**Background**

A builder of small robots and automation machines sells an axis module under its own name and needs an AC servo motor for it, made under contract. The motor sits at the end of a short joint, so length behind the mounting plate is scarce. The axis cannot fall under its own weight, so no holding brake is wanted. We need 6,000 motors a year. This is a middle-priced industrial product: cost matters, but a failed motor stops a machine.

**Goals**

- 1.6 N m continuous at 3,000 rpm (500 W) and 4.8 N m peak, from the existing 230 V three-phase drive.
- 250 N sideways at the middle of the shaft end, and 50 N along the shaft either way.
- 20,000 hours at rated speed under these shaft loads.
- IP65 with the cables plugged in, in oil mist and splashed coolant, up to 40 °C.
- A damaged connector or position sensor can be changed without cutting or soldering leads.

**Constraints**

- Mounting: 115 mm square flange, 70 mm pilot bore at least 3 mm deep, and four tapped M8 holes on a 130 mm circle. The screws go in from the motor's side.
- Shaft end: plain, 11 j6, 17 mm beyond the mounting face, with an M4 centre thread. The clamp coupling seats against a shoulder level with that face.
- No more than 85 mm behind the mounting face, 165 mm high from the flange's lower edge with connectors, and 2.5 kg.
- The drive reads a two-pole resolver and a winding thermistor.
- The machine's cables end in a size 1 quick-lock power plug with six contacts and an M23 signal plug with twelve. Both arrive over the same edge of the mounting plate, which ends level with the flange.
- The maker winds, machines, assembles and tests motors. It has regular suppliers of castings, forgings, mouldings, sheet metal, turned parts, springs, electronics and magnets.

## Design

Positions are measured rearward from the mounting face, as z in mm.

**What the shaft end asks**

1. **Bearing loads.** The 250 N acts 8.5 mm ahead of the mounting face. With bearing centres at z 14.5 and 43.5, the front one carries 250 × 52 / 29 = 448 N and the rear one 250 × 23 / 29 = 198 N. The short span nearly doubles the front load, so the front bearing is the larger.

2. **Torque density.** On a 57 mm rotor, 20 mm long, 1.6 N m is a shear of 1.6 / (2π × 0.0285² × 0.02) = 15.7 kPa, and the peak is 47 kPa. That calls for rare-earth magnets and a full slot.

**Fitting 500 W into 85 mm**

3. **A wide, short rotor.** Torque grows with diameter squared times length. A 40 mm rotor would need 20 × (57 / 40)² = 41 mm of stack and make the motor 95 mm long. The flange already allows a wide body, so I take a 98 mm stator with a 58 mm bore.

4. **Bearings inside the coil ends.** Bearings beyond the coil ends would push the stack back by 8 mm and the rear bearing by another 15 mm, which gives 97 mm. Instead the flange's hub reaches inside the front coil ends. The shield's hub enters a 40 mm recess in the rotor core by 5.5 mm. The motor ends at z 74.

5. **One coil per tooth.** Twelve teeth and ten poles let each coil turn round its own tooth. A coil end stands 3.5 + 4.6 = 8.1 mm out of the stack. Coils that span several teeth would cross at the ends and need more length.

**Torque, current and heat**

6. **Winding.** Each coil has 80 turns of 0.56 mm wire. I estimate 0.75 N m per ampere, so rated torque takes about 2.15 A and peak about 6.5 A. Line voltage from rotation at 3,000 rpm is 0.75 / √3 × 314 = 136 V, which leaves the 230 V drive room for current; the winding's own voltage drop at peak has yet to be worked out. Rated current density is 2.15 / 0.246 = 8.7 A/mm². That is high for a sealed motor, so the heat path matters.

7. **Stator seat.** The stack is shrunk into the aluminium housing with 0.1 mm nominal interference. Aluminium outgrows iron by about 10 × 10⁻⁶ × 98 × 100 = 0.1 mm over 100 K, so the grip is gone near 120 °C. A 9 mm band of epoxy then holds the stack and carries heat. Peak torque loads it with only 98 N / 2,770 mm² = 0.04 MPa, where heat-curing epoxy keeps several MPa when hot. A dog-point screw in a keyway sets the stack's angle.

8. **Rotor.** Ten magnets are glued between ribs on a sintered core. At 3,000 rpm each pulls outward with 0.0063 × 0.0267 × 314² = 17 N, about 0.06 MPa on its glue. An aramid band backs the glue and leaves a 0.5 mm air gap.

**Shaft, bearings and preload**

9. **Shaft.** It is C45 steel. The weakest section is the 10.6 mm grinding relief at the mounting face: 250 × 8.5 gives 18 MPa in bending and 4.8 N m gives 21 MPa in torsion, together about 40 MPa. The coupling's size fixes this diameter. Tripled for the notch, the stress is 120 MPa, under C45's fatigue strength of about 250 MPa.

10. **Bearings.** A 6202 in front locates the rotor both ways, between shoulders and circlips. A 6001 floats behind it, pressed forward by a wave spring with 67 N at 2 mm. That exceeds the 50 N inward thrust, so the rotor stays put. Outward thrust adds to the spring: 117 N. The front bearing's equivalent load is 0.56 × 448 + 1.9 × 117 = 473 N. With a 7.65 kN rating its life is (7,650 / 473)³ × 10⁶ / (60 × 3,000), about 23,500 hours. As it takes up the play, the spring moves the shaft 0.3 mm forward. A shoulder turned level with the mounting face would then stand 0.3 mm too far out, and the shaft's end with it. Both are therefore set 0.3 mm rearward on the shaft, at z 0.3 and −16.7, and run at 0.3 − 0.3 = 0 and −16.7 − 0.3 = −17.

11. **Alignment.** Flange and shield enter H7 bores with 0.01 mm nominal play. At the limits each can sit 0.028 mm off centre, in opposite directions: 0.056 / 29 is 6.6 minutes of arc. That is a lot for deep-groove bearings, it comes from the short span, and the life above leaves it out. Before release the registers need closer fits, or the bearing maker must confirm the life at this tilt.

**Screws, die and body**

12. **A separate flange.** The M8 heads reach in to radius 58.5, but the body's corners lie at about 60, so the body needs four scallops. In one piece with the flange, they would be closed at both ends and need slides in the die. In a separate housing they open forward and leave a two-part die. Behind them a 6 mm hexagon key passes the corners with about 1 mm to spare.

**Keeping coolant out**

13. **Seals.** All are FKM. The shaft has a double-lip seal on a hardened 14 mm track. The flange's O-ring, the cover's cord and the connector gaskets are each squeezed by 20%. The cover's screws lie outside its cord. The connector screws pass through the wall, so they carry seals under their heads. Epoxy shuts the lock screw's hole.

**Feedback and leads that unplug**

14. **Resolver.** A frameless size 15 unit sits in the shield's rear pocket. Its rotor is keyed to the shaft, and its stator is held by a spring clamp that lets the zero be trimmed by about 3° each way. The rotor's seat is set 0.3 mm rearward, because the wave spring moves the shaft forward by that much.

15. **Cables.** Three 0.75 mm² power leads end in a latched plug rated 8.5 A, above the peak current. The earth lead ends in a screwed lug. Resolver and thermistor have plugs of their own. All pass through 14 mm wire holes, so a connector comes away with its leads. The cable plugs' axes lie 78 mm above the shaft, which carries a 28 mm plug 6.5 mm over the flange's edge.

**Making**

- Housing, flange, shield and cover: A380 die castings. At 6,000 a year, cast scallops, ribs and lead holes save milling. They need draft, and 0.4 mm of stock on the main turned faces.
- Laminations: 0.5 mm M400-50A, stamped in a progressive die and bonded into stacks of 40.
- Insulators: PPS-GF40 mouldings, which bear winding heat and soldering. One shape serves both ends.
- Shaft: turned, milled, broached, hardened at the seal track and ground, with reliefs at the shoulders.
- Rotor core: pressed and sintered with its ribs and keyway, then ground in the bore. Sintering needs a new supplier.
- Resolver clamp: stamped from hard 301 strip.
- Cover gasket: FKM, moulded to the groove's path.
- Connection board: a four-layer FR4 ring that joins four coils per phase in star.
- Bought: bearings, seals, magnets, resolver, connectors, plugs, springs, circlips, keys, pins and screws.

**Assembly and service**

1. Line the stack, fit insulators and pins, wind, close the slots, add thermistor and board, solder and varnish.
2. Fit the lock screw. Heat the housing, lay in epoxy and lower the stator from the front, its keyway over the screw's dog.
3. Screw in the shield, passing the stator's sockets through its hatch. Lay in the wave spring from the front.
4. Build the rotor and press on its rear bearing. Fit the front bearing and its bore circlip in the flange, then rotor, shaft circlip, seal and O-ring.
5. Guide flange and rotor into the housing and tighten four M4 screws.
6. Fit resolver, nut and clamp. Trim the zero with direct current in the winding.
7. Fit connectors, earth lug, plugs, cover and labels.

For service, eight cover screws expose every plug, the lug and the resolver. A new resolver must be zeroed again.

**Check against the brief**

| Target | Verdict |
|---|---|
| 1.6 N m at 3,000 rpm, 4.8 N m peak, 230 V | To be tested; winding heat decides it, and its rise at 40 °C has to be calculated first |
| 250 N and 50 N on the shaft | Shaft and bearings carry them; fit and alignment to be tested |
| 20,000 hours | Front bearing 23,500 by calculation, without tilt; grease and seal lip to be tested |
| IP65 | To be tested |
| Mounting | Met: 115 mm square, 70 mm spigot 2.5 mm high, four 9 mm holes on 130 mm |
| Shaft end | Met: with the shaft moved forward by its spring, the shoulder is level with the face and the end 17 mm beyond it |
| 85 mm behind the face | Met: 74 |
| 165 mm high | Met: 149.6 |
| 2.5 kg | Estimated 2.2; to be weighed |
| Feedback and cable plugs | Types met: two-pole resolver, thermistor, six and twelve contacts; ask the buyer for thermistor curve, excitation and contact order |
| Change without cutting leads | Met for both connectors and the resolver: the largest plug, 9.9 × 6.5 mm, passes the 14 mm hole |
| Cost | Not costed; needs quotes for 6,000 a year |

Weak spots:

- At the tolerance limits the stator's interference falls to 0.005 mm, so a warm motor may rely on epoxy alone. The stack's rim needs a tighter band, or the bond must be proven through heat cycles.
- The bearings may stand 6.6 minutes out of line, which stays open (see 11).
- The thermistor is glued to the winding and cannot be changed.

design.py (build123d, millimetres) builds the pieces and their assembly, and ends with product, the parts list, where each made piece names the folder of its shop programs. Its other words: bodies: what moves as one, the first standing still; joins: how the copies of a body hold; joints: a tree, each at 0 in the pose drawn; flexible: thin and springy; cables: drawn only; order: each copy with the way it comes from, and how far; show: about six seconds of the product at work; stands: false if it is held, hung or bolted down; mounted: what a wall, door or bench holds; part_of: the larger machine; in_place: wound, tied or threaded where it sits; yearly: how many are made in a year; spec: the ratings, loads, sizes and flows of such a product; drives: what moves each axis; tools: tool points with their payload; tolerances: datums, sizes and fits that matter, by piece. Part 1 of 2:

FILE: design.py
"""Short-bodied permanent-magnet AC servo motor: 115 flange, 12 teeth, 10 poles, 1.6 N m at 3000 rpm, resolver feedback.

Motor frame: z runs rearward along the shaft from the flange's mounting face, y points to the connectors.
"""

import functools
import math

from build123d import *


# Die castings
STOCK = 0.4  # on machined faces
DRAFT = 1.5  # short outer walls
CORE_DRAFT = 2  # short inner walls
BORE_DRAFT = 1.2  # long cores
CHAMFER, EDGE = 0.5, 0.3
REGISTER_PLAY = 0.01  # of flange and shield in the housing, off the male part
SLIP = 0.02  # play of the resolver's two seats, off the male part

# Flange
FLANGE, FLANGE_CORNER_D, FLANGE_T = 115, 148, 6.5
BOLT_CIRCLE, BOLT_HOLE = 130, 9  # IEC 72-1 FF130 bolt circle, for M8
SPOT_D, SPOT_H = 16, 0.3  # spot faces under the mounting screws
SPIGOT_D, SPIGOT_BORE, SPIGOT_H = 70, 63, 2.5
RECESS_Z, FLOOR_Z = 2, 5.5  # the two faces of the front wall
HUB_D, HUB_FRONT, HUB_REAR, HUB_BORE = 43, 0.5, 22, 30  # hub and seal lie behind the shaft's shoulder, on which a coupling seats
RIM_BORE, RIM_END = 90, 12.5  # register that enters the housing
RING_CORD, RING_GROOVE_Z, RING_GROOVE_W, RING_GROOVE_H = 1.5, 8.5, 2, 1.2
RIBS, RIB_T, RIB_END = 6, 3, 11.5
COUNTERBORE, COUNTERBORE_Z = 8, 4.2
LOBE_A, LOBE_B = 47.3, 26.3  # middle of the lobes between flats and scallops
DOWEL_AT = (19.5, 49)  # clocks the flange
DOWEL_D, DOWEL_L, DOWEL_WALL, DOWEL_SLOT, DOWEL_DEPTH, DOWEL_HOLE = 3, 10, 0.6, 0.36, 6, 3.3  # ISO 8752 3 x 10

# Housing
BODY, BODY_CORNER_D, BODY_DRAFT, BODY_END = 106.5, 121, 0.6, 70.6
SCALLOP_R, SCALLOP_Z, SCALLOP_BLEND = 13, 36, 1  # ball end, its centre, and the blend of its rim
PAD_Y, PAD_Z = 52, 47.3  # milled seat of the connectors
STATOR_BORE, REAR_BORE = 98, 96
RELIEF_W, RELIEF_H = 2, 0.3  # at the stator's shoulder
BOND_Z, BOND_L, BOND_GAP = 28, 9, 0.05  # band in the stator's seat that holds the epoxy
POCKET_D, POCKET_R, SEAT_Z = 13, 50, 61  # for the shield's ears
SHIELD_SCREW_R = 52
WIRE_HOLE = 14  # passes the plugs and the earth lug
LOBE_CORE_D, LOBE_FRONT_Z, LOBE_REAR_Z = 7, 44, 25  # cored lobes, and where the cores from each end stop
BAY_FROM, BAY_TO, BAY_END_R, BAY_SHALLOW, BAY_Z = 29.5, 66, 3, 3.8, 47.5  # a bay round each pocket cores out the lobes on both sides of it
BAY_CORE_D, BOSS_W = 4.8, 8.5  # core in a bay's floor, and the shield's boss beside it
LEAD_HOLE_D, LEAD_HOLE_L = 3, 11  # cored leads of the M4 threads
M4_DEPTH, M3_DEPTH, FOOT_DEPTH = 9.5, 8, 9  # tapped

# Rear cover
LENGTH, COVER_T = 74, 2.1
COVER_SCREW_AT = (49.3, 18.5), (30, 47.8)  # two to each corner, in blind holes outside the gasket
RIDGE_D, RIDGE_BORE, RIDGE_H = REAR_BORE - 0.3, 90.8, 2.6  # pilots the cover in the housing and stiffens it
GASKET_LAND, GASKET_TURN = 1.8, 3.2  # from the cast opening to the gasket's line, and the line's radius round the screws

# Stator
TEETH, SHEETS, SHEET_T, STACK_Z = 12, 40, 0.5, 23
STACK_L = SHEETS * SHEET_T
STACK_END = STACK_Z + STACK_L
STATOR_D, AIR_BORE = STATOR_BORE + 0.1, 58  # shrunk in and bonded: the fit grips to 120 C, and the epoxy holds stack and housing together beyond
STATOR_BAND = [-0.06, 0.04]  # on the rim as blanked
TOOTH_W, SHOE_R, YOKE_R, SLOT_MOUTH, SLOT_CORNER = 8, 30.5, 42, 3, 0.25
NOTCHES, NOTCH_R = 4, 1  # line the sheets up in the stacking fixture
LOCK_W, LOCK_FLOOR, LOCK_TIP = 2.1, 47.4, 47.7  # keyway along the whole stack; the lock screw's dog guides it in and clocks it
LOCK_Z = BOND_Z + BOND_L / 2
LOCK_L, DOG_D, DOG_L = 5, 2, 1.5  # ISO 4028 M3 x 5
PAPER_T, PAPER_OUT, PAPER_FLAP = 0.25, 2.75, 3.3  # slot liner: it stands out at both ends and turns in at the mouth, for 3 of creepage to the iron
WEDGE_FROM, WEDGE_TO = 30, 42.5  # closes the mouth and parts the two coils of a slot
CAP_T, CAP_D, CAP_DRAFT = 1.5, 92, 1  # end plate of the insulator
SADDLE_H, SADDLE_EDGE = 3.5, 0.5  # carries the wire over the liners' ends
PEG_D, PEG_L, PEG_R, PEG_HOLE = 2, 2.5, 44.6, 2.2  # two pegs locate each insulator on the stack
CHEEK_H, CHEEK_W, POST_W, POST_T, POST_H = 6.5, 17, 5.6, 2.4, 9
PIN_D, PIN_HOLE, PIN_L, PIN_DEPTH, PIN_R, PIN_SPAN, PIN_BOSS = 1.2, 1.3, 10, 5, 43.6, 10, 3.4
WIRE_D, COIL_BUILD = 0.56, 4.6  # 80 turns, 0.63 over the enamel, fill 59% of the coil; the needle has 2.5 between the flaps
SENSOR_R, SENSOR_LEAD_R, SENSOR_ANGLE, SENSOR_SIZE = 33, 33.5, 300, (4, 3, 1.6)
BOARD_D, BOARD_BORE, BOARD_T, BOARD_PIN_HOLE, BOARD_LEAD_HOLE, BOARD_SENSOR_HOLE = 92.5, 57, 1.6, 1.6, 1.4, 3
BOARD_Z = STACK_END + POST_H
FIRST_TOOTH, LEAD_R, LEAD_ANGLES = 5, 32.5, (253, 263.5, 274)  # where phase U begins, and the pads of U, V, W

# Bearings: bore, outside, width, outside of the inner ring
FRONT_BEARING, FRONT_BEARING_Z = (15, 35, 11, 21.4), 9  # 6202
REAR_BEARING, REAR_BEARING_Z = (12, 28, 8, 17.1), 39.5  # 6001
BEARING_GRIP, BEARING_FLOAT = 0.005, 0.01
BORE_CLIP_T, BORE_GROOVE_D, BORE_GROOVE_W = 1.5, 37, 1.6  # DIN 472 35 x 1.5
SHAFT_CLIP_T, SHAFT_GROOVE_D, SHAFT_GROOVE_W = 1, 14.3, 1.1  # DIN 471 15 x 1
WAVE_D, WAVE_BORE, WAVE_T, WAVE_H, WAVE_NIP = 27.8, 23, 0.4, 1.6, 0.3  # 3.6 high when free, and 2 once it has taken up the play of bearings and circlip; drawn WAVE_NIP into its seat
TAKE_UP = 0.3  # the spring moves the rotor forward by this much, so the resolver's rotor, the coupling's shoulder and the shaft's front end are set as far rearward
SEAL_D, SEAL_W = 14, 7  # DIN 3760 AS 14 x 35 x 7, its sprung lip outward, grease between the lips; the bearing passes clear over its track

# Shaft and rotor
SHAFT_D, SHAFT_OUT, SHAFT_TAP_DEPTH = 11, 17, 10  # plain shaft end 11 j6, an IEC 72-1 diameter
NOSE_D, NOSE_L, TRACK_END = 13, 1.2, 6.7  # lead-in for the seal, and the end of its track
COLLAR_D, SHAFT_END = 20, 71
UNDERCUT_W, UNDERCUT_H = 1.2, 0.2  # grinding reliefs
NUT_D, NUT_PITCH, NUT_AF, NUT_H, NUT_RELIEF_D, NUT_RELIEF_W = 8, 0.75, 13, 4, 6.9, 2
HEX_AF, HEX_DEPTH, HEX_PILOT, HEX_PILOT_DEPTH = 4, 4, 4.1, 5.5  # socket that holds the shaft against the nut
CORE_D, CORE_BORE, CORE_GRIP, CORE_HUB_L, CORE_RECESS = 50.4, 17, 0.025, 14.5, 40
CORE_RIM_D, CORE_RIM_T = 55, 1.5  # stop for the magnets, and stock for balancing
CORE_RIB_W, CORE_RIB_H = 1.5, 1  # ribs that space the magnets, with one pole on the keyway
CORE_KEY = (5, 10, 3, 2.3, STACK_Z + CORE_HUB_L / 2)  # DIN 6885 A: width, length, depth in the shaft and in the hub, its middle
RESOLVER_KEY = (2, 6, 1.2, 1, 57)  # in line with the core's key
POLES, MAGNET_D, MAGNET_W, GLUE, BAND_D = 10, 56.4, 14, 0.05, 57

# Rear shield and resolver (size 15)
SHIELD_T, SHIELD_HUB_D, SHIELD_HUB_Z, SHIELD_WEB_BORE = 3, 35, 39, 22
SHIELD_BOSS_D, SHIELD_BOSS_Z = 44, 47.5
EAR_D, EAR_T, SHIELD_RIB_H = 12.5, 4.5, 2.4
EAR_RIM_D, FACED_R = 111, 39  # both are turned with the resolver's pocket; the rims hold the shield while its bearing seat is bored
PLATE_Z = SEAT_Z - STOCK  # rear face of the shield's plate
WINDOW_X, WINDOW_W, WINDOW_Y, WINDOW_R = 13.5, 18, 24.5, 3
HATCH_AT, HATCH_W, HATCH_H = (3.5, -33.7), 35, 12  # the stator's leads come through here with their sockets
EARTH_AT, EARTH_BOSS = (-31.8, 6.8), 10
RESOLVER_D, RESOLVER_BORE, RESOLVER_NECK, RESOLVER_Z, RESOLVER_L, RESOLVER_SHOULDER = 37, 21, 33, 51, 16, 13
RESOLVER_ROTOR_D, RESOLVER_ROTOR_BORE, RESOLVER_ROTOR_L = 20.2, 9.5, 15
CLAMP_T, CLAMP_D, CLAMP_BORE, CLAMP_SCREW_R, CLAMP_LUG, CLAMP_ANGLE = 0.8, 50, 38, 23.5, 9, 30
TAB_W, TAB_BORE, CLAMP_NIP = 6, 33.6, 0.4  # the ring springs by CLAMP_NIP between its screws, and each tab presses with about 40 N
CLAMP_Z = RESOLVER_Z + RESOLVER_SHOULDER - CLAMP_NIP
CLAMP_BOSS = 7
TONGUE_W, TONGUE_R, CLAMP_TRIM = 3, 15, 2.4  # the tongue keys the resolver, and the slots let the ring turn it 3 degrees each way to trim its zero
LUG_T, LUG_BARREL = 0.75, 3.3
WASHER_D, WASHER_BORE, WASHER_T = 7.6, 4.6, 0.9  # DIN 127 B M4, pressed flat

# Keyed, latched plugs inside: columns, rows, pitch, width, height, length that enters the socket, length that stands out
PHASE_PLUG, SENSOR_PLUG, RESOLVER_PLUG = (3, 1, 3, 9.9, 4.4, 7.5, 6.5), (2, 1, 2, 5, 3, 5, 5), (3, 2, 2, 7, 4, 5, 5)
PHASE_SOCKET, SENSOR_SOCKET = (17, 213, 36, -1), (14, 335, 33.5, 1)  # length, angle and radius of its place, and the way it opens round the axis
SOCKET_WALL, SOCKET_PLAY, SOCKET_EAR_W, SOCKET_EAR_T, SOCKET_EAR_X = 0.65, 0.05, 5.8, 2, -11
LATCH_W, LATCH_T, LATCH_H, LATCH_X, PLUG_KEY, CRIMP_L = 3, 0.7, 0.6, -2, 0.8, 3
HEADER_X, HEADER_L = 17.8, 6.5  # mouth and length of the resolver's own socket
POWER_WIRE, SIGNAL_WIRE = 1.7, 0.9  # over their ETFE

# Angled connectors. Their own frame: z up from the seat, the mouth toward +y
CONNECTOR_X, CONNECTOR_Z, CONNECTOR_H = 15, 59, 26
FOOT_W, FOOT_L, FOOT_T, FOOT_PITCH, FOOT_HOLE = 26, 23, 3.8, (20, 17), 3.2
NECK_D, NECK_Y, NECK_H, RISER_D, RISER_Y = 20, 1.5, 9, 26.8, 4.5
SPINE_W, SPINE_H, FLUTE_R = 11, 14.1, 3
PANEL_W, PANEL_L, PANEL_H, PANEL_Y = 4.5, 3.5, 0.4, 14.5  # sunk panel in the spine
BARREL_Y, MOUTH_Y = 19, 33
INSERT_Y, INSERT_L, CONTACT_L = 13, 10, 18.5
DUCT_W, DUCT_H, DUCT_BACK = 11, 16, -7
FOOT_GASKET_T, FOOT_PAD = 1, (2, 8, 0.8)  # flat gasket round the wire hole and all four screws, squeezed to the height of two pads
HEAD_RING, HEAD_CORD, HEAD_GROOVE = 3.1, 0.8, (5, 0.6)  # O-ring under each screw's head
POWER, FEEDBACK = (28, 25, 23), (27, 23, 20.6)  # barrel, nose and its bore; the feedback nose is M23 x 1
POWER_CIRCLE, FEEDBACK_CIRCLES = 5, (6.2, 2.4)

# Labels on the left flat: length, height, and the middle's y and z
LABEL_T, RATING_PLATE, CODE_LABEL = 0.15, (56, 24, -13, 37), (24, 17, 14, 21)

# Threads: pitch, tap drill, clearance hole, head diameter, key
METRIC = {3: (0.5, 2.5, 3.4, 5.5, 2.5), 4: (0.7, 3.3, 4.5, 7, 3)}
DRILL_POINT, SINK_D = 140, 6.72

AXIS_HEIGHT = FLANGE / 2
MOTOR = Pos(0, 0, AXIS_HEIGHT) * Rot(90, 0, 0)
ON_BASE = (Align.CENTER, Align.CENTER, Align.MIN)


def tan(degrees):
    return math.tan(math.radians(degrees))


def polar(r, degrees):
    return r * math.cos(math.radians(degrees)), r * math.sin(math.radians(degrees))


def ring_of(r, count, first=0):
    return [polar(r, first + 360 * k / count) for k in range(count)]


def corners(x, y):
    return [(x, y), (-x, y), (-x, -y), (x, -y)]


BOLTS = ring_of(BOLT_CIRCLE / 2, 4, 45)
LOBES = corners(LOBE_A, LOBE_B)
COVER_SCREWS = [place for at_corner in COVER_SCREW_AT for place in corners(*at_corner)]
CAST_BORE_R, BAY_R = REAR_BORE / 2 - STOCK, POCKET_R + POCKET_D / 2 - STOCK - BAY_END_R
POCKETS = ring_of(POCKET_R, 4, 45)
SHIELD_SCREWS = ring_of(SHIELD_SCREW_R, 4, 45)
CLAMP_SCREWS = ring_of(CLAMP_SCREW_R, 3, CLAMP_ANGLE)
FOOT_HOLES = corners(FOOT_PITCH[0] / 2, FOOT_PITCH[1] / 2)
FOOT_SCREWS = [(side * CONNECTOR_X + x, CONNECTOR_Z + z) for side in (-1, 1) for x, z in FOOT_HOLES]
TOOTH_ANGLES = [360 * k / TEETH for k in range(TEETH)]
HALF_PITCH = 180 / TEETH
PINS = [tuple(Vector(PIN_R, side * PIN_SPAN / 2).rotate(Axis.Z, a))[:2] for a in TOOTH_ANGLES for side in (-1, 1)]
PEGS = ring_of(PEG_R, 2)
LEAD_PADS = [polar(LEAD_R, a) for a in LEAD_ANGLES]
POWER_CONTACTS = ring_of(POWER_CIRCLE, 6)
FEEDBACK_CONTACTS = ring_of(FEEDBACK_CIRCLES[0], 9, 90) + ring_of(FEEDBACK_CIRCLES[1], 3, 90)
FRONT_SHOULDER = FRONT_BEARING_Z + FRONT_BEARING[2]
SPRING_Z = REAR_BEARING_Z + REAR_BEARING[2]
RESOLVER_ROTOR_Z = RESOLVER_Z + TAKE_UP
NUT_Z = RESOLVER_ROTOR_Z + RESOLVER_ROTOR_L
COVER_Z = LENGTH - COVER_T


# ---------------------------------------------------------------- sketches and tools that several pieces share


def half_section(*points):
    """A profile to revolve, from (r, z) or (r, z, corner radius)."""
    with BuildSketch() as section:
        Polygon(*[p[:2] for p in points], align=None)
        for r, z, radius in [p for p in points if len(p) == 3]:
            fillet(section.vertices().sort_by_distance((r, z, 0))[0], radius)
    return Plane.XZ * section.sketch


def cut_square(flats, corner_d, z, draft, rise):
    """A square prism with its corners on a circle, which narrows from the plane z over rise."""
    with BuildPart() as prism:
        with BuildSketch(Plane.XY.offset(z)):
            Rectangle(flats, flats)
        extrude(amount=rise, taper=draft)
        revolve(half_section((0, z), (corner_d / 2, z), (corner_d / 2 - abs(rise) * tan(draft), z + rise), (0, z + rise)), Axis.Z, mode=Mode.INTERSECT)
    return prism.part


def drilled_depth(d, depth):
    """Depth of the tap drill's tip under a thread of that depth."""
    pitch, drill = METRIC[d][:2]
    return depth + 2.5 * pitch + drill / 2 / tan(DRILL_POINT / 2)


@functools.cache
def tapped_hole(d, depth):
    """A blind thread from z = 0 downward."""
    pitch, drill = METRIC[d][:2]
    with BuildPart() as hole:
        revolve(half_section((0, 0), (d / 2, 0), (d / 2, -depth), (drill / 2, -depth), (drill / 2, -depth - 2.5 * pitch), (0, -drilled_depth(d, depth))), Axis.Z)
    return hole.part


def cored_hole(d, depth, draft):
    with BuildPart() as hole:
        revolve(half_section((0, 0), (d / 2, 0), (d / 2 - depth * tan(draft), -depth, 0.8), (0, -depth)), Axis.Z)
    return hole.part


def dowel_hole():
    r, depth = DOWEL_D / 2, DOWEL_DEPTH + 0.5
    with BuildPart() as hole:
        revolve(half_section((0, 0), (r, 0), (r, -depth), (0, -depth - r / tan(DRILL_POINT / 2))), Axis.Z)
    return hole.part


def bays(grow=0):
    """The four bays in the housing's rear face, as cast: deep on one side of the pocket, shallow on the other."""
    end, reach, inside = BAY_END_R + grow, BAY_SHALLOW + grow, CAST_BORE_R - 2 * BAY_END_R
    deep, shallow = BAY_R + end, CAST_BORE_R + reach
    first = lambda r: Vector(polar(r, BAY_FROM)) + Vector(polar(end, BAY_FROM - 90))
    last = lambda r: Vector(polar(r, BAY_TO)) + Vector(polar(reach, BAY_TO + 90))
    with BuildSketch() as outline:
        with BuildLine():
            RadiusArc(first(BAY_R), polar(deep, BAY_FROM), -end)
            RadiusArc(polar(deep, BAY_FROM), polar(deep, 45), -deep)
            Line(polar(deep, 45), polar(shallow, 45))
            RadiusArc(polar(shallow, 45), polar(shallow, BAY_TO), -shallow)
            RadiusArc(polar(shallow, BAY_TO), last(CAST_BORE_R), -reach)
            Polyline(last(CAST_BORE_R), last(inside), first(inside), first(BAY_R))
        make_face()
        mirror(about=Plane.YZ)
        mirror(about=Plane.XZ)
    return outline.sketch


def gasket_band(wide):
    """The cover gasket's way: round the bore with its bays and pockets, inside all screws."""
    with BuildSketch() as band:
        for side, mode in ((1, Mode.ADD), (-1, Mode.SUBTRACT)):
            grow = GASKET_LAND + side * wide / 2
            with BuildSketch(mode=mode) as edge:
                Circle(CAST_BORE_R + grow)
                add(bays(grow))
                with Locations(*POCKETS):
                    Circle(POCKET_D / 2 - STOCK + grow)
                runs = edge.face().outer_wire().order_edges()
                kinks = [b @ 0 for a, b in zip([runs[-1], *runs], runs) if (a % 1).get_angle(b % 0) > 1]
                fillet([edge.vertices().sort_by_distance(kink)[0] for kink in kinks], GASKET_TURN - side * wide / 2)
    return band.sketch


def socket_place(plug, long, angle, r, way):
    """Frame of a socket on the shield: its mouth at the origin, opening toward +x."""
    return Pos(*polar(r, angle), CLAMP_Z) * Rot(0, 0, angle + 90 * way) * Pos((long - plug[6]) / 2, 0)


def socket_ear(plug, way):
    return SOCKET_EAR_X, way * (plug[3] / 2 + SOCKET_PLAY + SOCKET_WALL + SOCKET_EAR_W / 2 + 0.1)


PHASE_PLACE, SENSOR_PLACE = socket_place(PHASE_PLUG, *PHASE_SOCKET), socket_place(SENSOR_PLUG, *SENSOR_SOCKET)
HEADER_PLACE = Pos(HEADER_X, 0, RESOLVER_Z + RESOLVER_SHOULDER)
SOCKET_SCREWS = [tuple((place * Pos(*socket_ear(plug, socket[3]))).position)[:2]
                 for place, plug, socket in ((PHASE_PLACE, PHASE_PLUG, PHASE_SOCKET), (SENSOR_PLACE, SENSOR_PLUG, SENSOR_SOCKET))]


def from_front(x, y, z):
    return Location((x, y, z), (180, 0, 0))


def from_top(x, y, z):
    return Location((x, y, z), (-90, 0, 0))


def from_below(x, y, z):
    return Location((x, y, z), (90, 0, 0))


# ---------------------------------------------------------------- castings


@functools.cache
def flange_casting():
    parting, face, tip = FLANGE_T + STOCK, -STOCK, -SPIGOT_H - STOCK
    seat, shoulder, rim = FRONT_BEARING[1] / 2 - STOCK, FRONT_SHOULDER - STOCK, STATOR_BORE / 2 + STOCK
    with BuildPart() as flange:
        add(cut_square(FLANGE, FLANGE_CORNER_D, parting, DRAFT, face - parting))
        Cylinder(rim + 1.5, 2 * HUB_REAR, mode=Mode.SUBTRACT)
        revolve(half_section(
            (seat, HUB_FRONT - STOCK), (HUB_D / 2, HUB_FRONT - STOCK), (HUB_D / 2 + 0.3, RECESS_Z, 1), (SPIGOT_BORE / 2 - 0.4, RECESS_Z, 1),
            (SPIGOT_BORE / 2, tip), (SPIGOT_D / 2 + STOCK, tip), (SPIGOT_D / 2 + STOCK + 0.2, face, 0.8), (rim + 2, face), (rim + 2, parting), (rim + 0.2, parting, 0.8),
            (rim, RIM_END + STOCK), (RIM_BORE / 2, RIM_END + STOCK), (RIM_BORE / 2 - 0.5, FLOOR_Z, 1.5), (HUB_D / 2 + 0.6, FLOOR_Z, 1.5),
            (HUB_D / 2, HUB_REAR, 1), (HUB_BORE / 2 - STOCK, HUB_REAR), (HUB_BORE / 2 - STOCK - 0.2, shoulder), (seat - 0.45, shoulder, 0.8)), Axis.Z)
        with BuildSketch(Plane.XY.offset(FLOOR_Z - 1)):
            with PolarLocations((RIM_BORE + HUB_D) / 4, RIBS):
                Rectangle((RIM_BORE - HUB_D) / 2 + 2, RIB_T + 0.5)
        extrude(amount=RIB_END - FLOOR_Z + 1, taper=2 * CORE_DRAFT)
        fillet(flange.edges(Select.NEW), 0.8)
    return flange.part


def make_flange():
    spigot, seat, rim, far = SPIGOT_D / 2, FRONT_BEARING[1] / 2, (STATOR_BORE - REGISTER_PLAY) / 2, FLANGE_CORNER_D
    groove, floor = FRONT_BEARING_Z - BORE_GROOVE_W, STATOR_BORE / 2 - RING_GROOVE_H
    with BuildPart() as flange:
        add(flange_casting())
        revolve(half_section(  # mounting face and spigot
            (far, 0), (spigot, 0), (spigot, CHAMFER - SPIGOT_H), (spigot - CHAMFER, -SPIGOT_H), (SPIGOT_BORE / 2 - 1, -SPIGOT_H),
            (SPIGOT_BORE / 2 - 1, -2 * SPIGOT_H), (far, -2 * SPIGOT_H)), Axis.Z, mode=Mode.SUBTRACT)
        revolve(half_section(  # one bore for seal, circlip and bearing
            (0, -SPIGOT_H), (HUB_D / 2 + 1, -SPIGOT_H), (HUB_D / 2 + 1, HUB_FRONT), (seat + CHAMFER, HUB_FRONT), (seat, HUB_FRONT + 2 * CHAMFER),
            (seat, groove), (BORE_GROOVE_D / 2, groove), (BORE_GROOVE_D / 2, FRONT_BEARING_Z), (seat, FRONT_BEARING_Z), (seat, FRONT_SHOULDER),
            (HUB_BORE / 2, FRONT_SHOULDER), (HUB_BORE / 2, HUB_REAR + 1), (0, HUB_REAR + 1)), Axis.Z, mode=Mode.SUBTRACT)
        revolve(half_section(  # rear face and register with its O-ring groove
            (far, FLANGE_T), (rim, FLANGE_T), (rim, RING_GROOVE_Z), (floor, RING_GROOVE_Z), (floor, RING_GROOVE_Z + RING_GROOVE_W),
            (rim, RING_GROOVE_Z + RING_GROOVE_W), (rim, RIM_END - CHAMFER), (rim - CHAMFER, RIM_END), (RIM_BORE / 2 - 1, RIM_END),
            (RIM_BORE / 2 - 1, HUB_REAR), (far, HUB_REAR)), Axis.Z, mode=Mode.SUBTRACT)
        with Locations(*BOLTS):
            Hole(BOLT_HOLE / 2)
        with Locations(*[(x, y, FLANGE_T - SPOT_H) for x, y in BOLTS]):
            Cylinder(SPOT_D / 2, 2 * SPOT_H, align=ON_BASE, mode=Mode.SUBTRACT)
        with Locations(*[from_front(x, y, 0) for x, y in LOBES]):
            CounterBoreHole(METRIC[4][2] / 2, COUNTERBORE / 2, COUNTERBORE_Z)
        with Locations(DOWEL_AT):
            Hole(DOWEL_HOLE / 2)
    return flange.part


@functools.cache
def housing_casting():
    front, parting, step, boss = FLANGE_T - STOCK, BODY_END + STOCK, STACK_END - STOCK, SEAT_Z + STOCK
    big, small = STATOR_BORE / 2 - STOCK, CAST_BORE_R
    with BuildPart() as housing:
        add(cut_square(BODY, BODY_CORNER_D, parting, BODY_DRAFT, front - parting))
        revolve(half_section(
            (0, front), (big, front), (big - (step - front) * tan(BORE_DRAFT), step, 0.5), (small - (parting - step) * tan(BORE_DRAFT), step),
            (small, parting), (0, parting)), Axis.Z, mode=Mode.SUBTRACT)
        with BuildPart(mode=Mode.PRIVATE) as scallop:
            with BuildSketch(Plane.XZ):
                with BuildLine():
                    tangent = polar(SCALLOP_R, BORE_DRAFT)
                    flank = Line((tangent[0] + (SCALLOP_Z + tangent[1]) * tan(BORE_DRAFT), 0), (tangent[0], SCALLOP_Z + tangent[1]))
                    RadiusArc(flank @ 1, (0, SCALLOP_Z + SCALLOP_R), -SCALLOP_R)
                    Polyline((0, SCALLOP_Z + SCALLOP_R), (0, 0), flank @ 0)
                make_face()
            revolve(axis=Axis.Z)
        with PolarLocations(BOLT_CIRCLE / 2, 4, 45):
            add(scallop.part, mode=Mode.SUBTRACT)  # room for the mounting screws and their key
        fillet([e for e in housing.edges(Select.NEW) if e.bounding_box().size.Z > 0.1], SCALLOP_BLEND)
        with BuildPart(mode=Mode.SUBTRACT) as room:
            extrude(Plane.XY.offset(parting) * bays(), amount=parting - BAY_Z, dir=(0, 0, -1), taper=BORE_DRAFT)
            with BuildSketch(Plane.XY.offset(boss)):  # the shield's bosses
                with PolarLocations(POCKET_R, 4, 45):
                    Rectangle(2 * POCKET_D, BOSS_W)
            extrude(amount=SEAT_Z + 1 - BAY_Z, dir=(0, 0, -1), taper=-CORE_DRAFT, mode=Mode.SUBTRACT)
            fillet([e for e in room.edges(Select.NEW) if e.bounding_box().size.Z > BOSS_W], 1.5)
        with Locations(*[(x, y, parting) for x, y in POCKETS]):
            add(cored_hole(POCKET_D - 3 * STOCK, parting - boss, BORE_DRAFT), mode=Mode.SUBTRACT)
        with Locations(*[(x, y, BAY_Z + 1) for x, y in corners(*polar(BAY_R, BAY_FROM))]):
            add(cored_hole(BAY_CORE_D, BAY_Z + 1 - LOBE_REAR_Z, BORE_DRAFT), mode=Mode.SUBTRACT)
        with Locations(*[from_front(x, y, front) for x, y in corners(LOBE_B, LOBE_A)]):
            add(cored_hole(LOBE_CORE_D, LOBE_FRONT_Z - front, BORE_DRAFT), mode=Mode.SUBTRACT)
        with Locations(*[from_front(x, y, front) for x, y in LOBES], *[(x, y, boss) for x, y in SHIELD_SCREWS]):
            add(cored_hole(LEAD_HOLE_D, LEAD_HOLE_L, CORE_DRAFT), mode=Mode.SUBTRACT)
    return housing.part


def bond_band():
    land, floor = STATOR_BORE / 2, STATOR_D / 2 + BOND_GAP
    return [(land, BOND_Z - CHAMFER), (floor, BOND_Z), (floor, BOND_Z + BOND_L), (land, BOND_Z + BOND_L + CHAMFER)]


def make_housing():
    big, small, far = STATOR_BORE / 2, REAR_BORE / 2, BODY_CORNER_D
    with BuildPart() as housing:
        add(housing_casting())
        revolve(half_section(  # both ends, the stator's seat and the shield's
            (0, 0), (far, 0), (far, FLANGE_T), (big + CHAMFER, FLANGE_T), (big, FLANGE_T + 3 * CHAMFER), *bond_band(), (big, STACK_END - RELIEF_W),
            (big + RELIEF_H, STACK_END - RELIEF_W), (big + RELIEF_H, STACK_END), (small, STACK_END), (small, BODY_END - 2 * EDGE), (small + EDGE, BODY_END),
            (far, BODY_END), (far, LENGTH), (0, LENGTH)), Axis.Z, mode=Mode.SUBTRACT)
        with Locations(*[(x, y, SEAT_Z) for x, y in POCKETS]):
            Cylinder(POCKET_D / 2, LENGTH - SEAT_Z, align=ON_BASE, mode=Mode.SUBTRACT)
        with Locations((0, PAD_Y, PAD_Z)):
            Box(BODY, BODY, LENGTH, align=(Align.CENTER, Align.MIN, Align.MIN), mode=Mode.SUBTRACT)
        with Locations(*[from_top(side * CONNECTOR_X, PAD_Y, CONNECTOR_Z) for side in (-1, 1)]):
            Hole(WIRE_HOLE / 2, WIRE_HOLE)
        with Locations(*[from_top(x, PAD_Y, z) for x, z in FOOT_SCREWS]):
            Hole(3 / 2, FOOT_DEPTH)  # through the wall, so each lies within the foot's gasket and takes a self-sealing screw
        with Locations(*[from_front(x, y, FLANGE_T) for x, y in LOBES], *[(x, y, SEAT_Z) for x, y in SHIELD_SCREWS]):
            add(tapped_hole(4, M4_DEPTH), mode=Mode.SUBTRACT)
        with Locations(*[(x, y, BODY_END) for x, y in COVER_SCREWS]):
            add(tapped_hole(3, M3_DEPTH), mode=Mode.SUBTRACT)
        with Locations(from_front(*DOWEL_AT, FLANGE_T)):
            add(dowel_hole(), mode=Mode.SUBTRACT)
        with Locations(from_below(0, -BODY / 2, LOCK_Z)):
            Hole(3 / 2, M3_DEPTH)  # thread of the stator's lock screw
    return housing.part


@functools.cache
def shield_casting():
    front, top, edge = PLATE_Z - SHIELD_T, CLAMP_Z + STOCK, REAR_BORE / 2 + STOCK
    seat, pocket, web = REAR_BEARING[1] / 2 - STOCK, RESOLVER_D / 2 - STOCK, SHIELD_WEB_BORE / 2 - STOCK
    shoulder, floor, hub, boss = SPRING_Z + WAVE_H - STOCK, RESOLVER_Z + STOCK, SHIELD_HUB_D / 2, SHIELD_BOSS_D / 2
    with BuildPart() as shield:
        revolve(half_section(
            (seat, SHIELD_HUB_Z - STOCK), (hub, SHIELD_HUB_Z - STOCK), (hub + 0.4, SHIELD_BOSS_Z, 1), (boss, SHIELD_BOSS_Z, 1), (boss + 0.4, front, 1.5),
            (edge, front), (edge + 0.15, PLATE_Z), (boss + 0.3, PLATE_Z, 1), (boss, top), (pocket, top), (pocket - 0.35, floor, 0.8),
            (web, floor), (web - 0.15, shoulder), (seat - 0.3, shoulder, 0.8)), Axis.Z)
        with BuildSketch(Plane.XY.offset(front)):  # ways for the power and the feedback leads
            with Locations((-WINDOW_X, WINDOW_Y), (WINDOW_X, WINDOW_Y)):
                RectangleRounded(WINDOW_W, REAR_BORE / 2, WINDOW_R, align=(Align.CENTER, Align.MIN))
            with Locations(HATCH_AT):
                RectangleRounded(HATCH_W, HATCH_H, WINDOW_R)
        extrude(amount=SHIELD_T, taper=2 * CORE_DRAFT, mode=Mode.SUBTRACT)
        with BuildSketch(Plane.XY.offset(PLATE_Z)):
            with Locations(*POCKETS):
                Circle(EAR_D / 2)
        extrude(amount=EAR_T + STOCK, taper=2 * DRAFT)
        with BuildSketch(Plane.XY.offset(PLATE_Z)):
            with PolarLocations((boss + POCKET_R) / 2 - 3, 4, 45):
                Rectangle(POCKET_R - boss - 3, RIB_T + 0.5)
        extrude(amount=SHIELD_RIB_H, taper=2 * CORE_DRAFT)
        with BuildSketch(Plane.XY.offset(PLATE_Z)):
            with Locations(EARTH_AT):
                Circle(EARTH_BOSS / 2)
            with Locations(*SOCKET_SCREWS):
                Circle(CLAMP_BOSS / 2)
        extrude(amount=top - PLATE_Z, taper=2 * DRAFT)
        with BuildSketch(Plane.XY.offset(PLATE_Z), mode=Mode.PRIVATE) as bosses:
            with Locations(*CLAMP_SCREWS):
                Circle(CLAMP_BOSS / 2)
        extrude(bosses.sketch, amount=top - PLATE_Z, taper=2 * DRAFT)
        extrude(bosses.sketch, amount=RESOLVER_Z + 1 - PLATE_Z, taper=CORE_DRAFT)
    return shield.part


def make_shield():
    seat, pocket, web = (REAR_BEARING[1] + BEARING_FLOAT) / 2, RESOLVER_D / 2, SHIELD_WEB_BORE / 2
    edge, front, shoulder, top = (REAR_BORE - REGISTER_PLAY) / 2, PLATE_Z - SHIELD_T, SPRING_Z + WAVE_H, CLAMP_Z
    with BuildPart() as shield:
        add(shield_casting())
        revolve(half_section(  # bearing seat and resolver pocket
            (0, STACK_Z), (SHIELD_BOSS_D / 2, STACK_Z), (SHIELD_BOSS_D / 2, SHIELD_HUB_Z), (seat + CHAMFER, SHIELD_HUB_Z), (seat, SHIELD_HUB_Z + CHAMFER), (seat, shoulder),
            (web, shoulder), (web, RESOLVER_Z), (pocket, RESOLVER_Z), (pocket, top - CHAMFER), (pocket + CHAMFER, top),
            (FACED_R, top), (FACED_R, LENGTH), (0, LENGTH)), Axis.Z, mode=Mode.SUBTRACT)
        revolve(half_section(  # register, and the ears' seat and rims
            (edge - 3 * CHAMFER, front - 2 * CHAMFER), (edge, front + CHAMFER), (edge, SEAT_Z), (EAR_RIM_D / 2, SEAT_Z), (EAR_RIM_D / 2, LENGTH),
            (BODY, LENGTH), (BODY, front - 2 * CHAMFER)), Axis.Z, mode=Mode.SUBTRACT)
        with Locations(*[(x, y, SEAT_Z) for x, y in SHIELD_SCREWS]):
            Hole(METRIC[4][2] / 2)
        with Locations(*[(x, y, top) for x, y in CLAMP_SCREWS]):
            add(tapped_hole(3, M3_DEPTH), mode=Mode.SUBTRACT)
        with Locations(*SOCKET_SCREWS):
            Hole(3 / 2)
        with Locations(EARTH_AT):
            Hole(4 / 2)
    return shield.part


@functools.cache
def cover_casting():
    inside, pilot, under = RIDGE_BORE / 2, RIDGE_D / 2, BODY_END - RIDGE_H
    lean = RIDGE_H * tan(2 * DRAFT)
    with BuildPart() as cover:
        add(cut_square(BODY, BODY_CORNER_D, BODY_END, 2 * DRAFT, LENGTH - BODY_END))
        chamfer(cover.faces().sort_by(Axis.Z)[-1].edges(), EDGE)
        revolve(half_section((0, under), (pilot - lean - CHAMFER, under), (pilot - lean, under + CHAMFER), (pilot, BODY_END), (0, BODY_END)), Axis.Z)
        revolve(half_section((0, under), (inside + 2 * lean, under), (inside, COVER_Z, 1), (0, COVER_Z)), Axis.Z, mode=Mode.SUBTRACT)
        extrude(Plane.XY.offset(BODY_END) * gasket_band(RING_GROOVE_W), amount=RING_GROOVE_H, dir=(0, 0, 1), mode=Mode.SUBTRACT)
    return cover.part


def make_cover():
    with BuildPart() as cover:
        add(cover_casting())
        with Locations(*[(x, y, LENGTH) for x, y in COVER_SCREWS]):
            CounterSinkHole(METRIC[3][2] / 2, SINK_D / 2, counter_sink_angle=90)
    return cover.part


def make_gasket():
    """A cord moulded to the shape of the cover's groove, its middle on z = 0."""
    with BuildPart() as gasket:
        extrude(gasket_band(RING_CORD), amount=RING_CORD / 2, both=True)
        fillet(gasket.edges().group_by(Axis.Z)[0] + gasket.edges().group_by(Axis.Z)[-1], 0.45 * RING_CORD)
    return gasket.part


def clamp_outline():
    with BuildSketch() as outline:
        Circle(CLAMP_D / 2)
        with PolarLocations(CLAMP_SCREW_R, 3, CLAMP_ANGLE):
            Circle(CLAMP_LUG / 2)
        fillet([v for v in outline.vertices() if min((Vector(v) - Vector(p)).length for p in CLAMP_SCREWS) < CLAMP_LUG and Vector(v).length < CLAMP_D / 2 + 0.01], 3)
    return outline.sketch


def clamp_window():
    """The ring's bore, with a tab midway between each two screws and the tongue on the top one."""
    with BuildSketch() as window:
        Circle(CLAMP_BORE / 2)
        with PolarLocations(TAB_BORE / 2, 3, CLAMP_ANGLE + 60):
            Rectangle(TAB_W, TAB_W, align=(Align.MIN, Align.CENTER), mode=Mode.SUBTRACT)
        with Locations((0, TONGUE_R)):
            Rectangle(TONGUE_W, TAB_W, align=(Align.CENTER, Align.MIN), mode=Mode.SUBTRACT)
        fillet([v for v in window.vertices() if abs(v.Y) > 0.01], CLAMP_T / 2)
    return window.sketch


def make_resolver_clamp():
    with BuildPart() as clamp:
        with BuildSketch():
            add(clamp_outline())
            add(clamp_window(), mode=Mode.SUBTRACT)
            with PolarLocations(CLAMP_SCREW_R, 3, CLAMP_ANGLE):
                SlotCenterToCenter(CLAMP_TRIM, METRIC[3][2], rotation=90, mode=Mode.SUBTRACT)
        extrude(amount=CLAMP_T)
    return clamp.part


# ---------------------------------------------------------------- stator


def mouth_edge(r, gap=SLOT_MOUTH):
    """Half the width, at r along a tooth, that leaves this gap to the next tooth."""
    return r * tan(HALF_PITCH) - gap / 2 / math.cos(math.radians(HALF_PITCH))


def slot_wall(inset, gap=SLOT_MOUTH):
    """The wall of the slot that lies on +x, from one lip of its mouth round to the other."""
    shoe, yoke, flank = SHOE_R + inset, YOKE_R - inset, TOOTH_W / 2 + inset
    side = [tuple(Vector(p).rotate(Axis.Z, -HALF_PITCH))[:2] for p in ((shoe, mouth_edge(shoe, gap)), (shoe, flank), (yoke, flank))]
    return [*side, (yoke / math.cos(math.radians(HALF_PITCH)), 0), *[(x, -y) for x, y in reversed(side)]]


def slot_outline():
    return [(AIR_BORE / 2 - 2, -SLOT_MOUTH / 2), *slot_wall(0), (AIR_BORE / 2 - 2, SLOT_MOUTH / 2)]


def lock_notch():
    rim = STATOR_BORE / 2 + 1
    return [(-LOCK_W / 2, -rim), (LOCK_W / 2, -rim), (LOCK_W / 2, -LOCK_FLOOR), (-LOCK_W / 2, -LOCK_FLOOR)]


def make_lamination():
    with BuildSketch() as notch:
        Polygon(*lock_notch(), align=None)
        fillet(notch.vertices(), SLOT_CORNER)
    with BuildSketch() as slot:
        Polygon(*slot_outline(), align=None)
        fillet(slot.vertices(), SLOT_CORNER)
    with BuildPart() as lamination:
        with BuildSketch():
            Circle(STATOR_D / 2)
            Circle(AIR_BORE / 2, mode=Mode.SUBTRACT)
            with PolarLocations(0, TEETH, HALF_PITCH):
                add(slot.sketch, mode=Mode.SUBTRACT)
            with PolarLocations(STATOR_BORE / 2, NOTCHES, 2 * HALF_PITCH):
                Circle(NOTCH_R, mode=Mode.SUBTRACT)
            add(notch.sketch, mode=Mode.SUBTRACT)
            with Locations(*PEGS):
                Circle(PEG_HOLE / 2, mode=Mode.SUBTRACT)
        extrude(amount=SHEET_T)
    return lamination.part


def make_slot_liner():
    """One sheet lines the slot on +x over the whole stack, whose middle is at z = 0."""
    way = SLOT_MOUTH - 2 * PAPER_T
    back, face = slot_wall(0, way), slot_wall(PAPER_T)
    tip = face[0][0] + PAPER_FLAP
    with BuildPart() as liner:
        with BuildSketch() as section:
            Polygon((tip, -way / 2), *back, (tip, way / 2), (tip, SLOT_MOUTH / 2), *reversed(face), (tip, -SLOT_MOUTH / 2), align=None)
            fillet([section.vertices().sort_by_distance((*corner, 0))[0] for corner in back[1:-1]], SLOT_CORNER)
        extrude(amount=STACK_L / 2 + PAPER_OUT, both=True)
    return liner.part


def make_slot_wedge():
    """Folded to a U, and pushed in between the liner's flaps after winding."""
    way, long = SLOT_MOUTH - 2 * PAPER_T, WEDGE_TO - WEDGE_FROM
    with BuildPart() as wedge:
        with BuildSketch():
            with Locations((WEDGE_TO, 0)):
                SlotOverall(2 * long, way)
                SlotOverall(2 * (long - PAPER_T), way - 2 * PAPER_T, mode=Mode.SUBTRACT)
                Rectangle(2 * long, 2 * way, align=(Align.MAX, Align.CENTER), mode=Mode.INTERSECT)
        extrude(amount=STACK_L / 2 + PAPER_OUT, both=True)
    return wedge.part


@functools.cache
def make_insulator():
    """End cap of the stack, which it meets at z = 0: a saddle and two cheeks for each coil end, and pockets for the pins."""
    lean = SADDLE_H * tan(CAP_DRAFT)
    with BuildPart() as insulator:
        with BuildSketch():
            Circle(CAP_D / 2)
            RegularPolygon(YOKE_R, TEETH, major_radius=False, rotation=HALF_PITCH, mode=Mode.SUBTRACT)
        extrude(amount=CAP_T)
        with BuildPart(mode=Mode.PRIVATE) as tooth:
            with BuildSketch(Plane.YZ.offset(SHOE_R - 0.5)) as saddle:
                Polygon((-TOOTH_W / 2, 0), (TOOTH_W / 2, 0), (TOOTH_W / 2 - lean, SADDLE_H), (lean - TOOTH_W / 2, SADDLE_H), align=None)
                fillet(saddle.vertices().group_by(Axis.Y)[-1], SADDLE_EDGE)
            extrude(amount=YOKE_R - SHOE_R + 1)
            with BuildSketch():
                Polygon(*[(r, side * mouth_edge(r)) for r, side in ((SHOE_R - CAP_T, -1), (SHOE_R, -1), (SHOE_R, 1), (SHOE_R - CAP_T, 1))], align=None)
                with Locations((YOKE_R + CAP_T / 2, 0)):
                    Rectangle(CAP_T, CHEEK_W)
            extrude(amount=CHEEK_H, taper=CAP_DRAFT)
            with BuildSketch():
                with Locations((PIN_R + 0.2, -PIN_SPAN / 2), (PIN_R + 0.2, PIN_SPAN / 2)):
                    Circle(PIN_BOSS / 2)
            extrude(amount=CHEEK_H, taper=CAP_DRAFT)
            with BuildSketch():  # backs the coil's top layers and carries the board
                with Locations((YOKE_R + POST_T / 2 + 0.1, 0)):
                    Rectangle(POST_T, POST_W)
            extrude(amount=POST_H, taper=CAP_DRAFT)
            with BuildSketch():  # the saddle is cored from below
                with Locations(((SHOE_R + YOKE_R) / 2, 0)):
                    RectangleRounded(YOKE_R - SHOE_R - 1, TOOTH_W - 2 * CAP_T, 0.8)
            extrude(amount=SADDLE_H - CAP_T, taper=CAP_DRAFT, mode=Mode.SUBTRACT)
        with PolarLocations(0, TEETH):
            add(tooth.part)
        with BuildSketch():
            with Locations(*PEGS):
                Circle(PEG_D / 2)
        extrude(amount=PEG_L, dir=(0, 0, -1), taper=3 * CAP_DRAFT)
        with Locations(*[(x, y, CHEEK_H) for x, y in PINS]):
            Hole(PIN_HOLE / 2, PIN_DEPTH)
    return insulator.part


def coil_build(r):
    """Thickness of the winding at r along its tooth."""
    return min(mouth_edge(r) - TOOTH_W / 2 - PAPER_T, COIL_BUILD)


def make_coil():
    """80 turns round the tooth on +x, the stack's middle at z = 0, with both ends wrapped round their pins."""
    inner, outer, wide, long = SHOE_R + PAPER_T, YOKE_R - PAPER_T, TOOTH_W + 2 * PAPER_T, STACK_L + 2 * SADDLE_H
    full, corner = inner + (COIL_BUILD - coil_build(inner)) / tan(HALF_PITCH), SADDLE_EDGE + PAPER_T
    wrap = STACK_L / 2 + CHEEK_H
    with BuildPart() as coil:
        for r in (inner, full, outer):
            with BuildSketch(Plane.YZ.offset(r)):
                RectangleRounded(wide + 2 * coil_build(r), long + 2 * coil_build(r), corner + coil_build(r))
        loft(ruled=True)
        with BuildSketch(Plane.YZ.offset(inner)):
            RectangleRounded(wide, long, corner)
        extrude(amount=outer - inner, mode=Mode.SUBTRACT)
        for side in (-1, 1):
            start, end = Vector(outer - 2, side * (PIN_SPAN / 2 - 1.5), wrap - 0.7), Vector(PIN_R - 0.7, side * (PIN_SPAN / 2 - 0.3), wrap + 0.9)
            with BuildSketch(Plane(start, z_dir=end - start)):
                Circle(WIRE_D / 2)
            extrude(amount=(end - start).length)
            with Locations((PIN_R, side * PIN_SPAN / 2, wrap + 0.1)):
                Cylinder(PIN_D / 2 + WIRE_D, 2 * WIRE_D, align=ON_BASE)
                Cylinder(PIN_D / 2, 3 * WIRE_D, align=ON_BASE, mode=Mode.SUBTRACT)
    return coil.part


def make_board():
    with BuildPart() as board:
        with BuildSketch():
            Circle(BOARD_D / 2)
            Circle(BOARD_BORE / 2, mode=Mode.SUBTRACT)
            with Locations(*PINS):
                Circle(BOARD_PIN_HOLE / 2, mode=Mode.SUBTRACT)
            with Locations(*LEAD_PADS):
                Circle(BOARD_LEAD_HOLE / 2, mode=Mode.SUBTRACT)
            with Locations(polar(SENSOR_LEAD_R, SENSOR_ANGLE)):
                Circle(BOARD_SENSOR_HOLE / 2, mode=Mode.SUBTRACT)
        extrude(amount=BOARD_T)
    return board.part


# ---------------------------------------------------------------- rotor

# Ground seats of the shaft, front to rear: diameter, from, to
JOURNAL = (SHAFT_D, TAKE_UP - SHAFT_OUT, TAKE_UP - UNDERCUT_W)
TRACK = (SEAL_D, TAKE_UP + NOSE_L, TRACK_END)
FRONT_SEAT = (FRONT_BEARING[0] + BEARING_GRIP, TRACK_END + CHAMFER, FRONT_SHOULDER - UNDERCUT_W)
CORE_SEAT = (CORE_BORE + CORE_GRIP, STACK_Z + UNDERCUT_W, REAR_BEARING_Z)
REAR_SEAT = (REAR_BEARING[0] + BEARING_GRIP, REAR_BEARING_Z + UNDERCUT_W, RESOLVER_ROTOR_Z)
RESOLVER_SEAT = (RESOLVER_ROTOR_BORE - SLIP, RESOLVER_ROTOR_Z + UNDERCUT_W, NUT_Z - NUT_RELIEF_W + 0.5)
KEYWAYS = [(CORE_BORE, CORE_KEY), (RESOLVER_ROTOR_BORE, RESOLVER_KEY)]


def make_shaft():
    a, b, c, d, e = (seat[0] / 2 for seat in (JOURNAL, FRONT_SEAT, CORE_SEAT, REAR_SEAT, RESOLVER_SEAT))
    collar, thread = COLLAR_D / 2, NUT_D / 2
    with BuildPart() as shaft:
        revolve(half_section(
            (0, JOURNAL[1]), (a - CHAMFER, JOURNAL[1]), (a, JOURNAL[1] + CHAMFER), (a, TAKE_UP), (NOSE_D / 2, TAKE_UP), (SEAL_D / 2, TRACK[1]), (SEAL_D / 2, TRACK_END),
            (b, FRONT_SEAT[1]), (b, FRONT_SHOULDER), (collar, FRONT_SHOULDER), (collar, STACK_Z),
            (c, STACK_Z), (c, REAR_BEARING_Z - 2 * CHAMFER), (c - CHAMFER, REAR_BEARING_Z), (d, REAR_BEARING_Z),
            (d, RESOLVER_ROTOR_Z - CHAMFER), (d - CHAMFER / 2, RESOLVER_ROTOR_Z), (e, RESOLVER_ROTOR_Z), (e, RESOLVER_SEAT[2] - CHAMFER), (e - CHAMFER, RESOLVER_SEAT[2]),
            (thread, RESOLVER_SEAT[2]), (thread, SHAFT_END - CHAMFER), (thread - CHAMFER, SHAFT_END), (0, SHAFT_END)), Axis.Z)
        for floor, z, wide in shaft_grooves():
            revolve(half_section((floor / 2, z), (collar, z), (collar, z + wide), (floor / 2, z + wide)), Axis.Z, mode=Mode.SUBTRACT)
        for bore, (wide, long, deep, _, z) in KEYWAYS:
            with BuildSketch(Plane.YZ.offset(bore / 2 - deep)):
                with Locations((0, z)):
                    SlotOverall(long, wide, rotation=90)
            extrude(amount=wide, mode=Mode.SUBTRACT)
        pilot, floor = HEX_PILOT / 2, SHAFT_END - HEX_PILOT_DEPTH
        revolve(half_section((0, SHAFT_END), (0, floor - pilot / tan(DRILL_POINT / 2)), (pilot, floor), (pilot, SHAFT_END)), Axis.Z, mode=Mode.SUBTRACT)
        with BuildSketch(Plane.XY.offset(SHAFT_END)):
            RegularPolygon(HEX_AF / 2, 6, major_radius=False)
        extrude(amount=-HEX_DEPTH, mode=Mode.SUBTRACT)
        with Locations(from_front(0, 0, JOURNAL[1])):
            add(tapped_hole(4, SHAFT_TAP_DEPTH), mode=Mode.SUBTRACT)
    return shaft.part


def shaft_grooves():
    """Floor diameter, front edge and width of each groove, front to rear."""
    under = lambda seat, z: (round(seat[0] - 2 * UNDERCUT_H, 1), z, UNDERCUT_W)
    return [under(JOURNAL, JOURNAL[2]), (SHAFT_GROOVE_D, FRONT_BEARING_Z - SHAFT_GROOVE_W, SHAFT_GROOVE_W), under(FRONT_SEAT, FRONT_SEAT[2]),
            under(CORE_SEAT, STACK_Z), under(REAR_SEAT, REAR_BEARING_Z), under(RESOLVER_SEAT, RESOLVER_ROTOR_Z), (NUT_RELIEF_D, RESOLVER_SEAT[2], NUT_RELIEF_W)]


def core_outline():
    with BuildSketch() as outline:
        Circle(CORE_D / 2)
        with PolarLocations(CORE_D / 2, POLES, 180 / POLES):
            RectangleRounded(2 * CORE_RIB_H, CORE_RIB_W, EDGE)
    return outline.sketch


def keyed_bore(bore, key, stock=0):
    with BuildSketch() as outline:
        Circle(bore / 2 - stock)
        Rectangle(bore / 2 + key[3], key[0], align=(Align.MIN, Align.CENTER))
    return outline.sketch


def make_rotor_core(stock=0):
    """stock: what the bore keeps for grinding."""
    lead, end = CORE_BORE / 2 + EDGE, STACK_L + CORE_RIM_T
    with BuildPart() as core:
        extrude(core_outline(), amount=STACK_L)
        with Locations((0, 0, STACK_L)):
            Cylinder(CORE_RIM_D / 2, CORE_RIM_T, align=ON_BASE)
        with Locations((0, 0, CORE_HUB_L)):
            Cylinder(CORE_RECESS / 2, end, align=ON_BASE, mode=Mode.SUBTRACT)
        revolve(half_section((0, 0), (lead + CHAMFER, 0), (lead, CHAMFER), (0, CHAMFER)), Axis.Z, mode=Mode.SUBTRACT)
        extrude(keyed_bore(CORE_BORE, CORE_KEY, stock), amount=end, mode=Mode.SUBTRACT)
    return core.part


def make_magnet():
    with BuildPart() as magnet:
        with BuildSketch():
            Circle(MAGNET_D / 2)
            Circle(CORE_D / 2 + GLUE, mode=Mode.SUBTRACT)
            Rectangle(MAGNET_D, MAGNET_W, align=(Align.MIN, Align.CENTER), mode=Mode.INTERSECT)
        extrude(amount=STACK_L)
        chamfer(magnet.edges().filter_by(GeomType.CIRCLE).group_by(SortBy.RADIUS)[0], 0.3)
    return magnet.part

def make_band():
    with BuildPart() as band:
        Cylinder(BAND_D / 2, STACK_L, align=ON_BASE)
        Hole(MAGNET_D / 2)
    return band.part


# ---------------------------------------------------------------- bought parts


def make_rod(d, length, edge):
    with BuildPart() as rod:
        Cylinder(d / 2, length, align=ON_BASE)
        chamfer(rod.edges().filter_by(GeomType.CIRCLE), edge)
    return rod.part


def make_cap_screw(d, length):
    head, key = METRIC[d][3:]
    with BuildPart() as screw:
        revolve(half_section((0, -length), (0.38 * d, -length), (d / 2, 0.12 * d - length), (d / 2, 0), (head / 2, 0), (head / 2, 0.9 * d), (0.45 * head, d), (0, d)), Axis.Z)
        with BuildSketch(Plane.XY.offset(d)):
            RegularPolygon(key / 2, 6, major_radius=False)
        extrude(amount=-0.55 * d, mode=Mode.SUBTRACT)
    return screw.part


def make_sealing_screw():
    with BuildPart() as screw:
        add(make_cap_screw(3, 8))
        revolve(half_section((3 / 2, 0), (HEAD_GROOVE[0] / 2, 0), (HEAD_GROOVE[0] / 2, HEAD_GROOVE[1]), (3 / 2, HEAD_GROOVE[1])), Axis.Z, mode=Mode.SUBTRACT)
    return screw.part


def make_countersunk_screw(d, length):
    with BuildPart() as screw:
        revolve(half_section((0, -length), (0.4 * d, -length), (d / 2, 0.1 * d - length), (d / 2, (d - SINK_D) / 2), (SINK_D / 2, 0), (0, 0)), Axis.Z)
        with BuildSketch():
            RegularPolygon(1, 6, major_radius=False)
        extrude(amount=-0.44 * d, mode=Mode.SUBTRACT)
    return screw.part


def make_lock_screw():
    """Its dog point stands on z = 0."""
    r = 3 / 2
    with BuildPart() as screw:
        revolve(half_section((0, 0), (DOG_D / 2 - 0.2, 0), (DOG_D / 2, 0.2), (DOG_D / 2, DOG_L), (r - EDGE, DOG_L), (r, DOG_L + EDGE), (r, LOCK_L - EDGE), (r - EDGE, LOCK_L), (0, LOCK_L)), Axis.Z)
        with BuildSketch(Plane.XY.offset(LOCK_L)):
            RegularPolygon(1.5 / 2, 6, major_radius=False)
        extrude(amount=-2, mode=Mode.SUBTRACT)
    return screw.part


def make_spring_pin():
    with BuildPart() as pin:
        Cylinder(DOWEL_D / 2, DOWEL_L, align=ON_BASE)
        chamfer(pin.edges().filter_by(GeomType.CIRCLE), DOWEL_WALL, DOWEL_WALL / 2)
        Hole(DOWEL_D / 2 - DOWEL_WALL)
        Box(DOWEL_SLOT, DOWEL_D, DOWEL_L, align=(Align.CENTER, Align.MAX, Align.MIN), mode=Mode.SUBTRACT)
    return pin.part


def make_spring_washer():
    with BuildPart() as washer:
        Cylinder(WASHER_D / 2, WASHER_T, align=ON_BASE)
        Hole(WASHER_BORE / 2)
        with Locations(Location((WASHER_D / 2, 0, WASHER_T / 2), (30, 0, 0))):  # the slanting split
            Box(WASHER_D / 2, 0.3, 4 * WASHER_T, mode=Mode.SUBTRACT)
    return washer.part


def make_nut():
    with BuildPart() as nut:
        with BuildSketch():
            RegularPolygon(NUT_AF / 2, 6, major_radius=False)
        extrude(amount=NUT_H)
        revolve(half_section((NUT_D / 2, 0), (NUT_AF / 2, 0), (NUT_AF / 2 + 1.25, 1), (NUT_AF / 2 + 1.25, NUT_H - 1), (NUT_AF / 2, NUT_H), (NUT_D / 2, NUT_H)), Axis.Z, mode=Mode.INTERSECT)
    return nut.part


def make_inner_ring(bore, outside, wide, land):
    with BuildPart() as ring:
        Cylinder(land / 2, wide, align=ON_BASE)
        Hole(bore / 2)
        chamfer(ring.edges().filter_by(GeomType.CIRCLE).group_by(SortBy.RADIUS)[0], 0.3)
        with Locations((0, 0, wide / 2)):  # raceway
            Torus((bore + outside) / 4, 0.15 * (outside - bore), mode=Mode.SUBTRACT)
    return ring.part


def make_outer_ring(bore, outside, wide, land):
    """With its balls, cage and both shields."""
    a, b, c = land / 2 + 0.05, 0.41 * outside, outside / 2
    with BuildPart() as ring:
        revolve(half_section((a, 0.3), (b, 0.3), (b, 0), (c - 0.3, 0), (c, 0.3), (c, wide - 0.3), (c - 0.3, wide), (b, wide), (b, wide - 0.3), (a, wide - 0.3)), Axis.Z)
        with Locations((0, 0, wide / 2)):  # the row of balls
            Torus((bore + outside) / 4, 0.15 * (outside - bore) - 0.05)
    return ring.part


def make_bore_clip():
    outer, lug, back, hole, gap = BORE_GROOVE_D / 2, 5.4, 3.4, 2.5, 6.8
    reach, across = outer - lug + hole, gap / 2 + hole
    turn = math.asin(across / reach)
    with BuildPart() as ring:
        with BuildSketch() as flat:
            Circle(outer + back)
            with Locations((0, -0.2 * back)):
                Circle(outer - 0.8 * back, mode=Mode.SUBTRACT)
            with Locations(Rot(0, 0, math.degrees(turn))), Locations((-gap / 4, -outer)):
                Rectangle(2 * hole + gap / 2, 2 * lug)
            mirror(about=Plane.YZ)
            Circle(outer, mode=Mode.INTERSECT)
            Rectangle(gap, 2 * outer, align=(Align.CENTER, Align.MAX), mode=Mode.SUBTRACT)
            fillet(flat.vertices(), 0.2 * back)
            with Locations(*[(side * across, -reach * math.cos(turn)) for side in (-1, 1)]):
                Circle(hole / 2, mode=Mode.SUBTRACT)
        extrude(amount=BORE_CLIP_T)
    return ring.part


def make_shaft_clip():
    inner, lug, back, hole, wide, gap = SHAFT_GROOVE_D / 2, 3.6, 2.2, 1.7, 3.4, 3.3
    across = (gap + wide) / 2
    down = math.sqrt((inner + lug - hole) ** 2 - across**2)
    with BuildPart() as ring:
        with BuildSketch() as flat:
            with Locations((0, 0.2 * back)):
                Circle(inner + 0.8 * back)
            with Locations((-across, -0.6 * inner), (across, -0.6 * inner)):
                Rectangle(wide, inner + lug, align=(Align.CENTER, Align.MAX))
            Circle(inner + lug, mode=Mode.INTERSECT)
            Circle(inner, mode=Mode.SUBTRACT)
            Rectangle(gap, inner + 2 * lug, align=(Align.CENTER, Align.MAX), mode=Mode.SUBTRACT)
            fillet(flat.vertices(), 0.15 * back)
            with Locations((-across, -down), (across, -down)):
                Circle(hole / 2, mode=Mode.SUBTRACT)
        extrude(amount=SHAFT_CLIP_T)
    return ring.part


def make_wave_spring():
    rise = (WAVE_H + WAVE_NIP - WAVE_T) / 2
    wave = lambda d: Edge.make_spline([(*polar(d / 2, a), rise + rise * math.cos(math.radians(3 * a))) for a in range(0, 360, 10)], periodic=True)
    with BuildPart() as spring:
        extrude(Face.make_surface_from_curves(wave(WAVE_BORE), wave(WAVE_D)), amount=WAVE_T, dir=(0, 0, 1))
    return spring.part
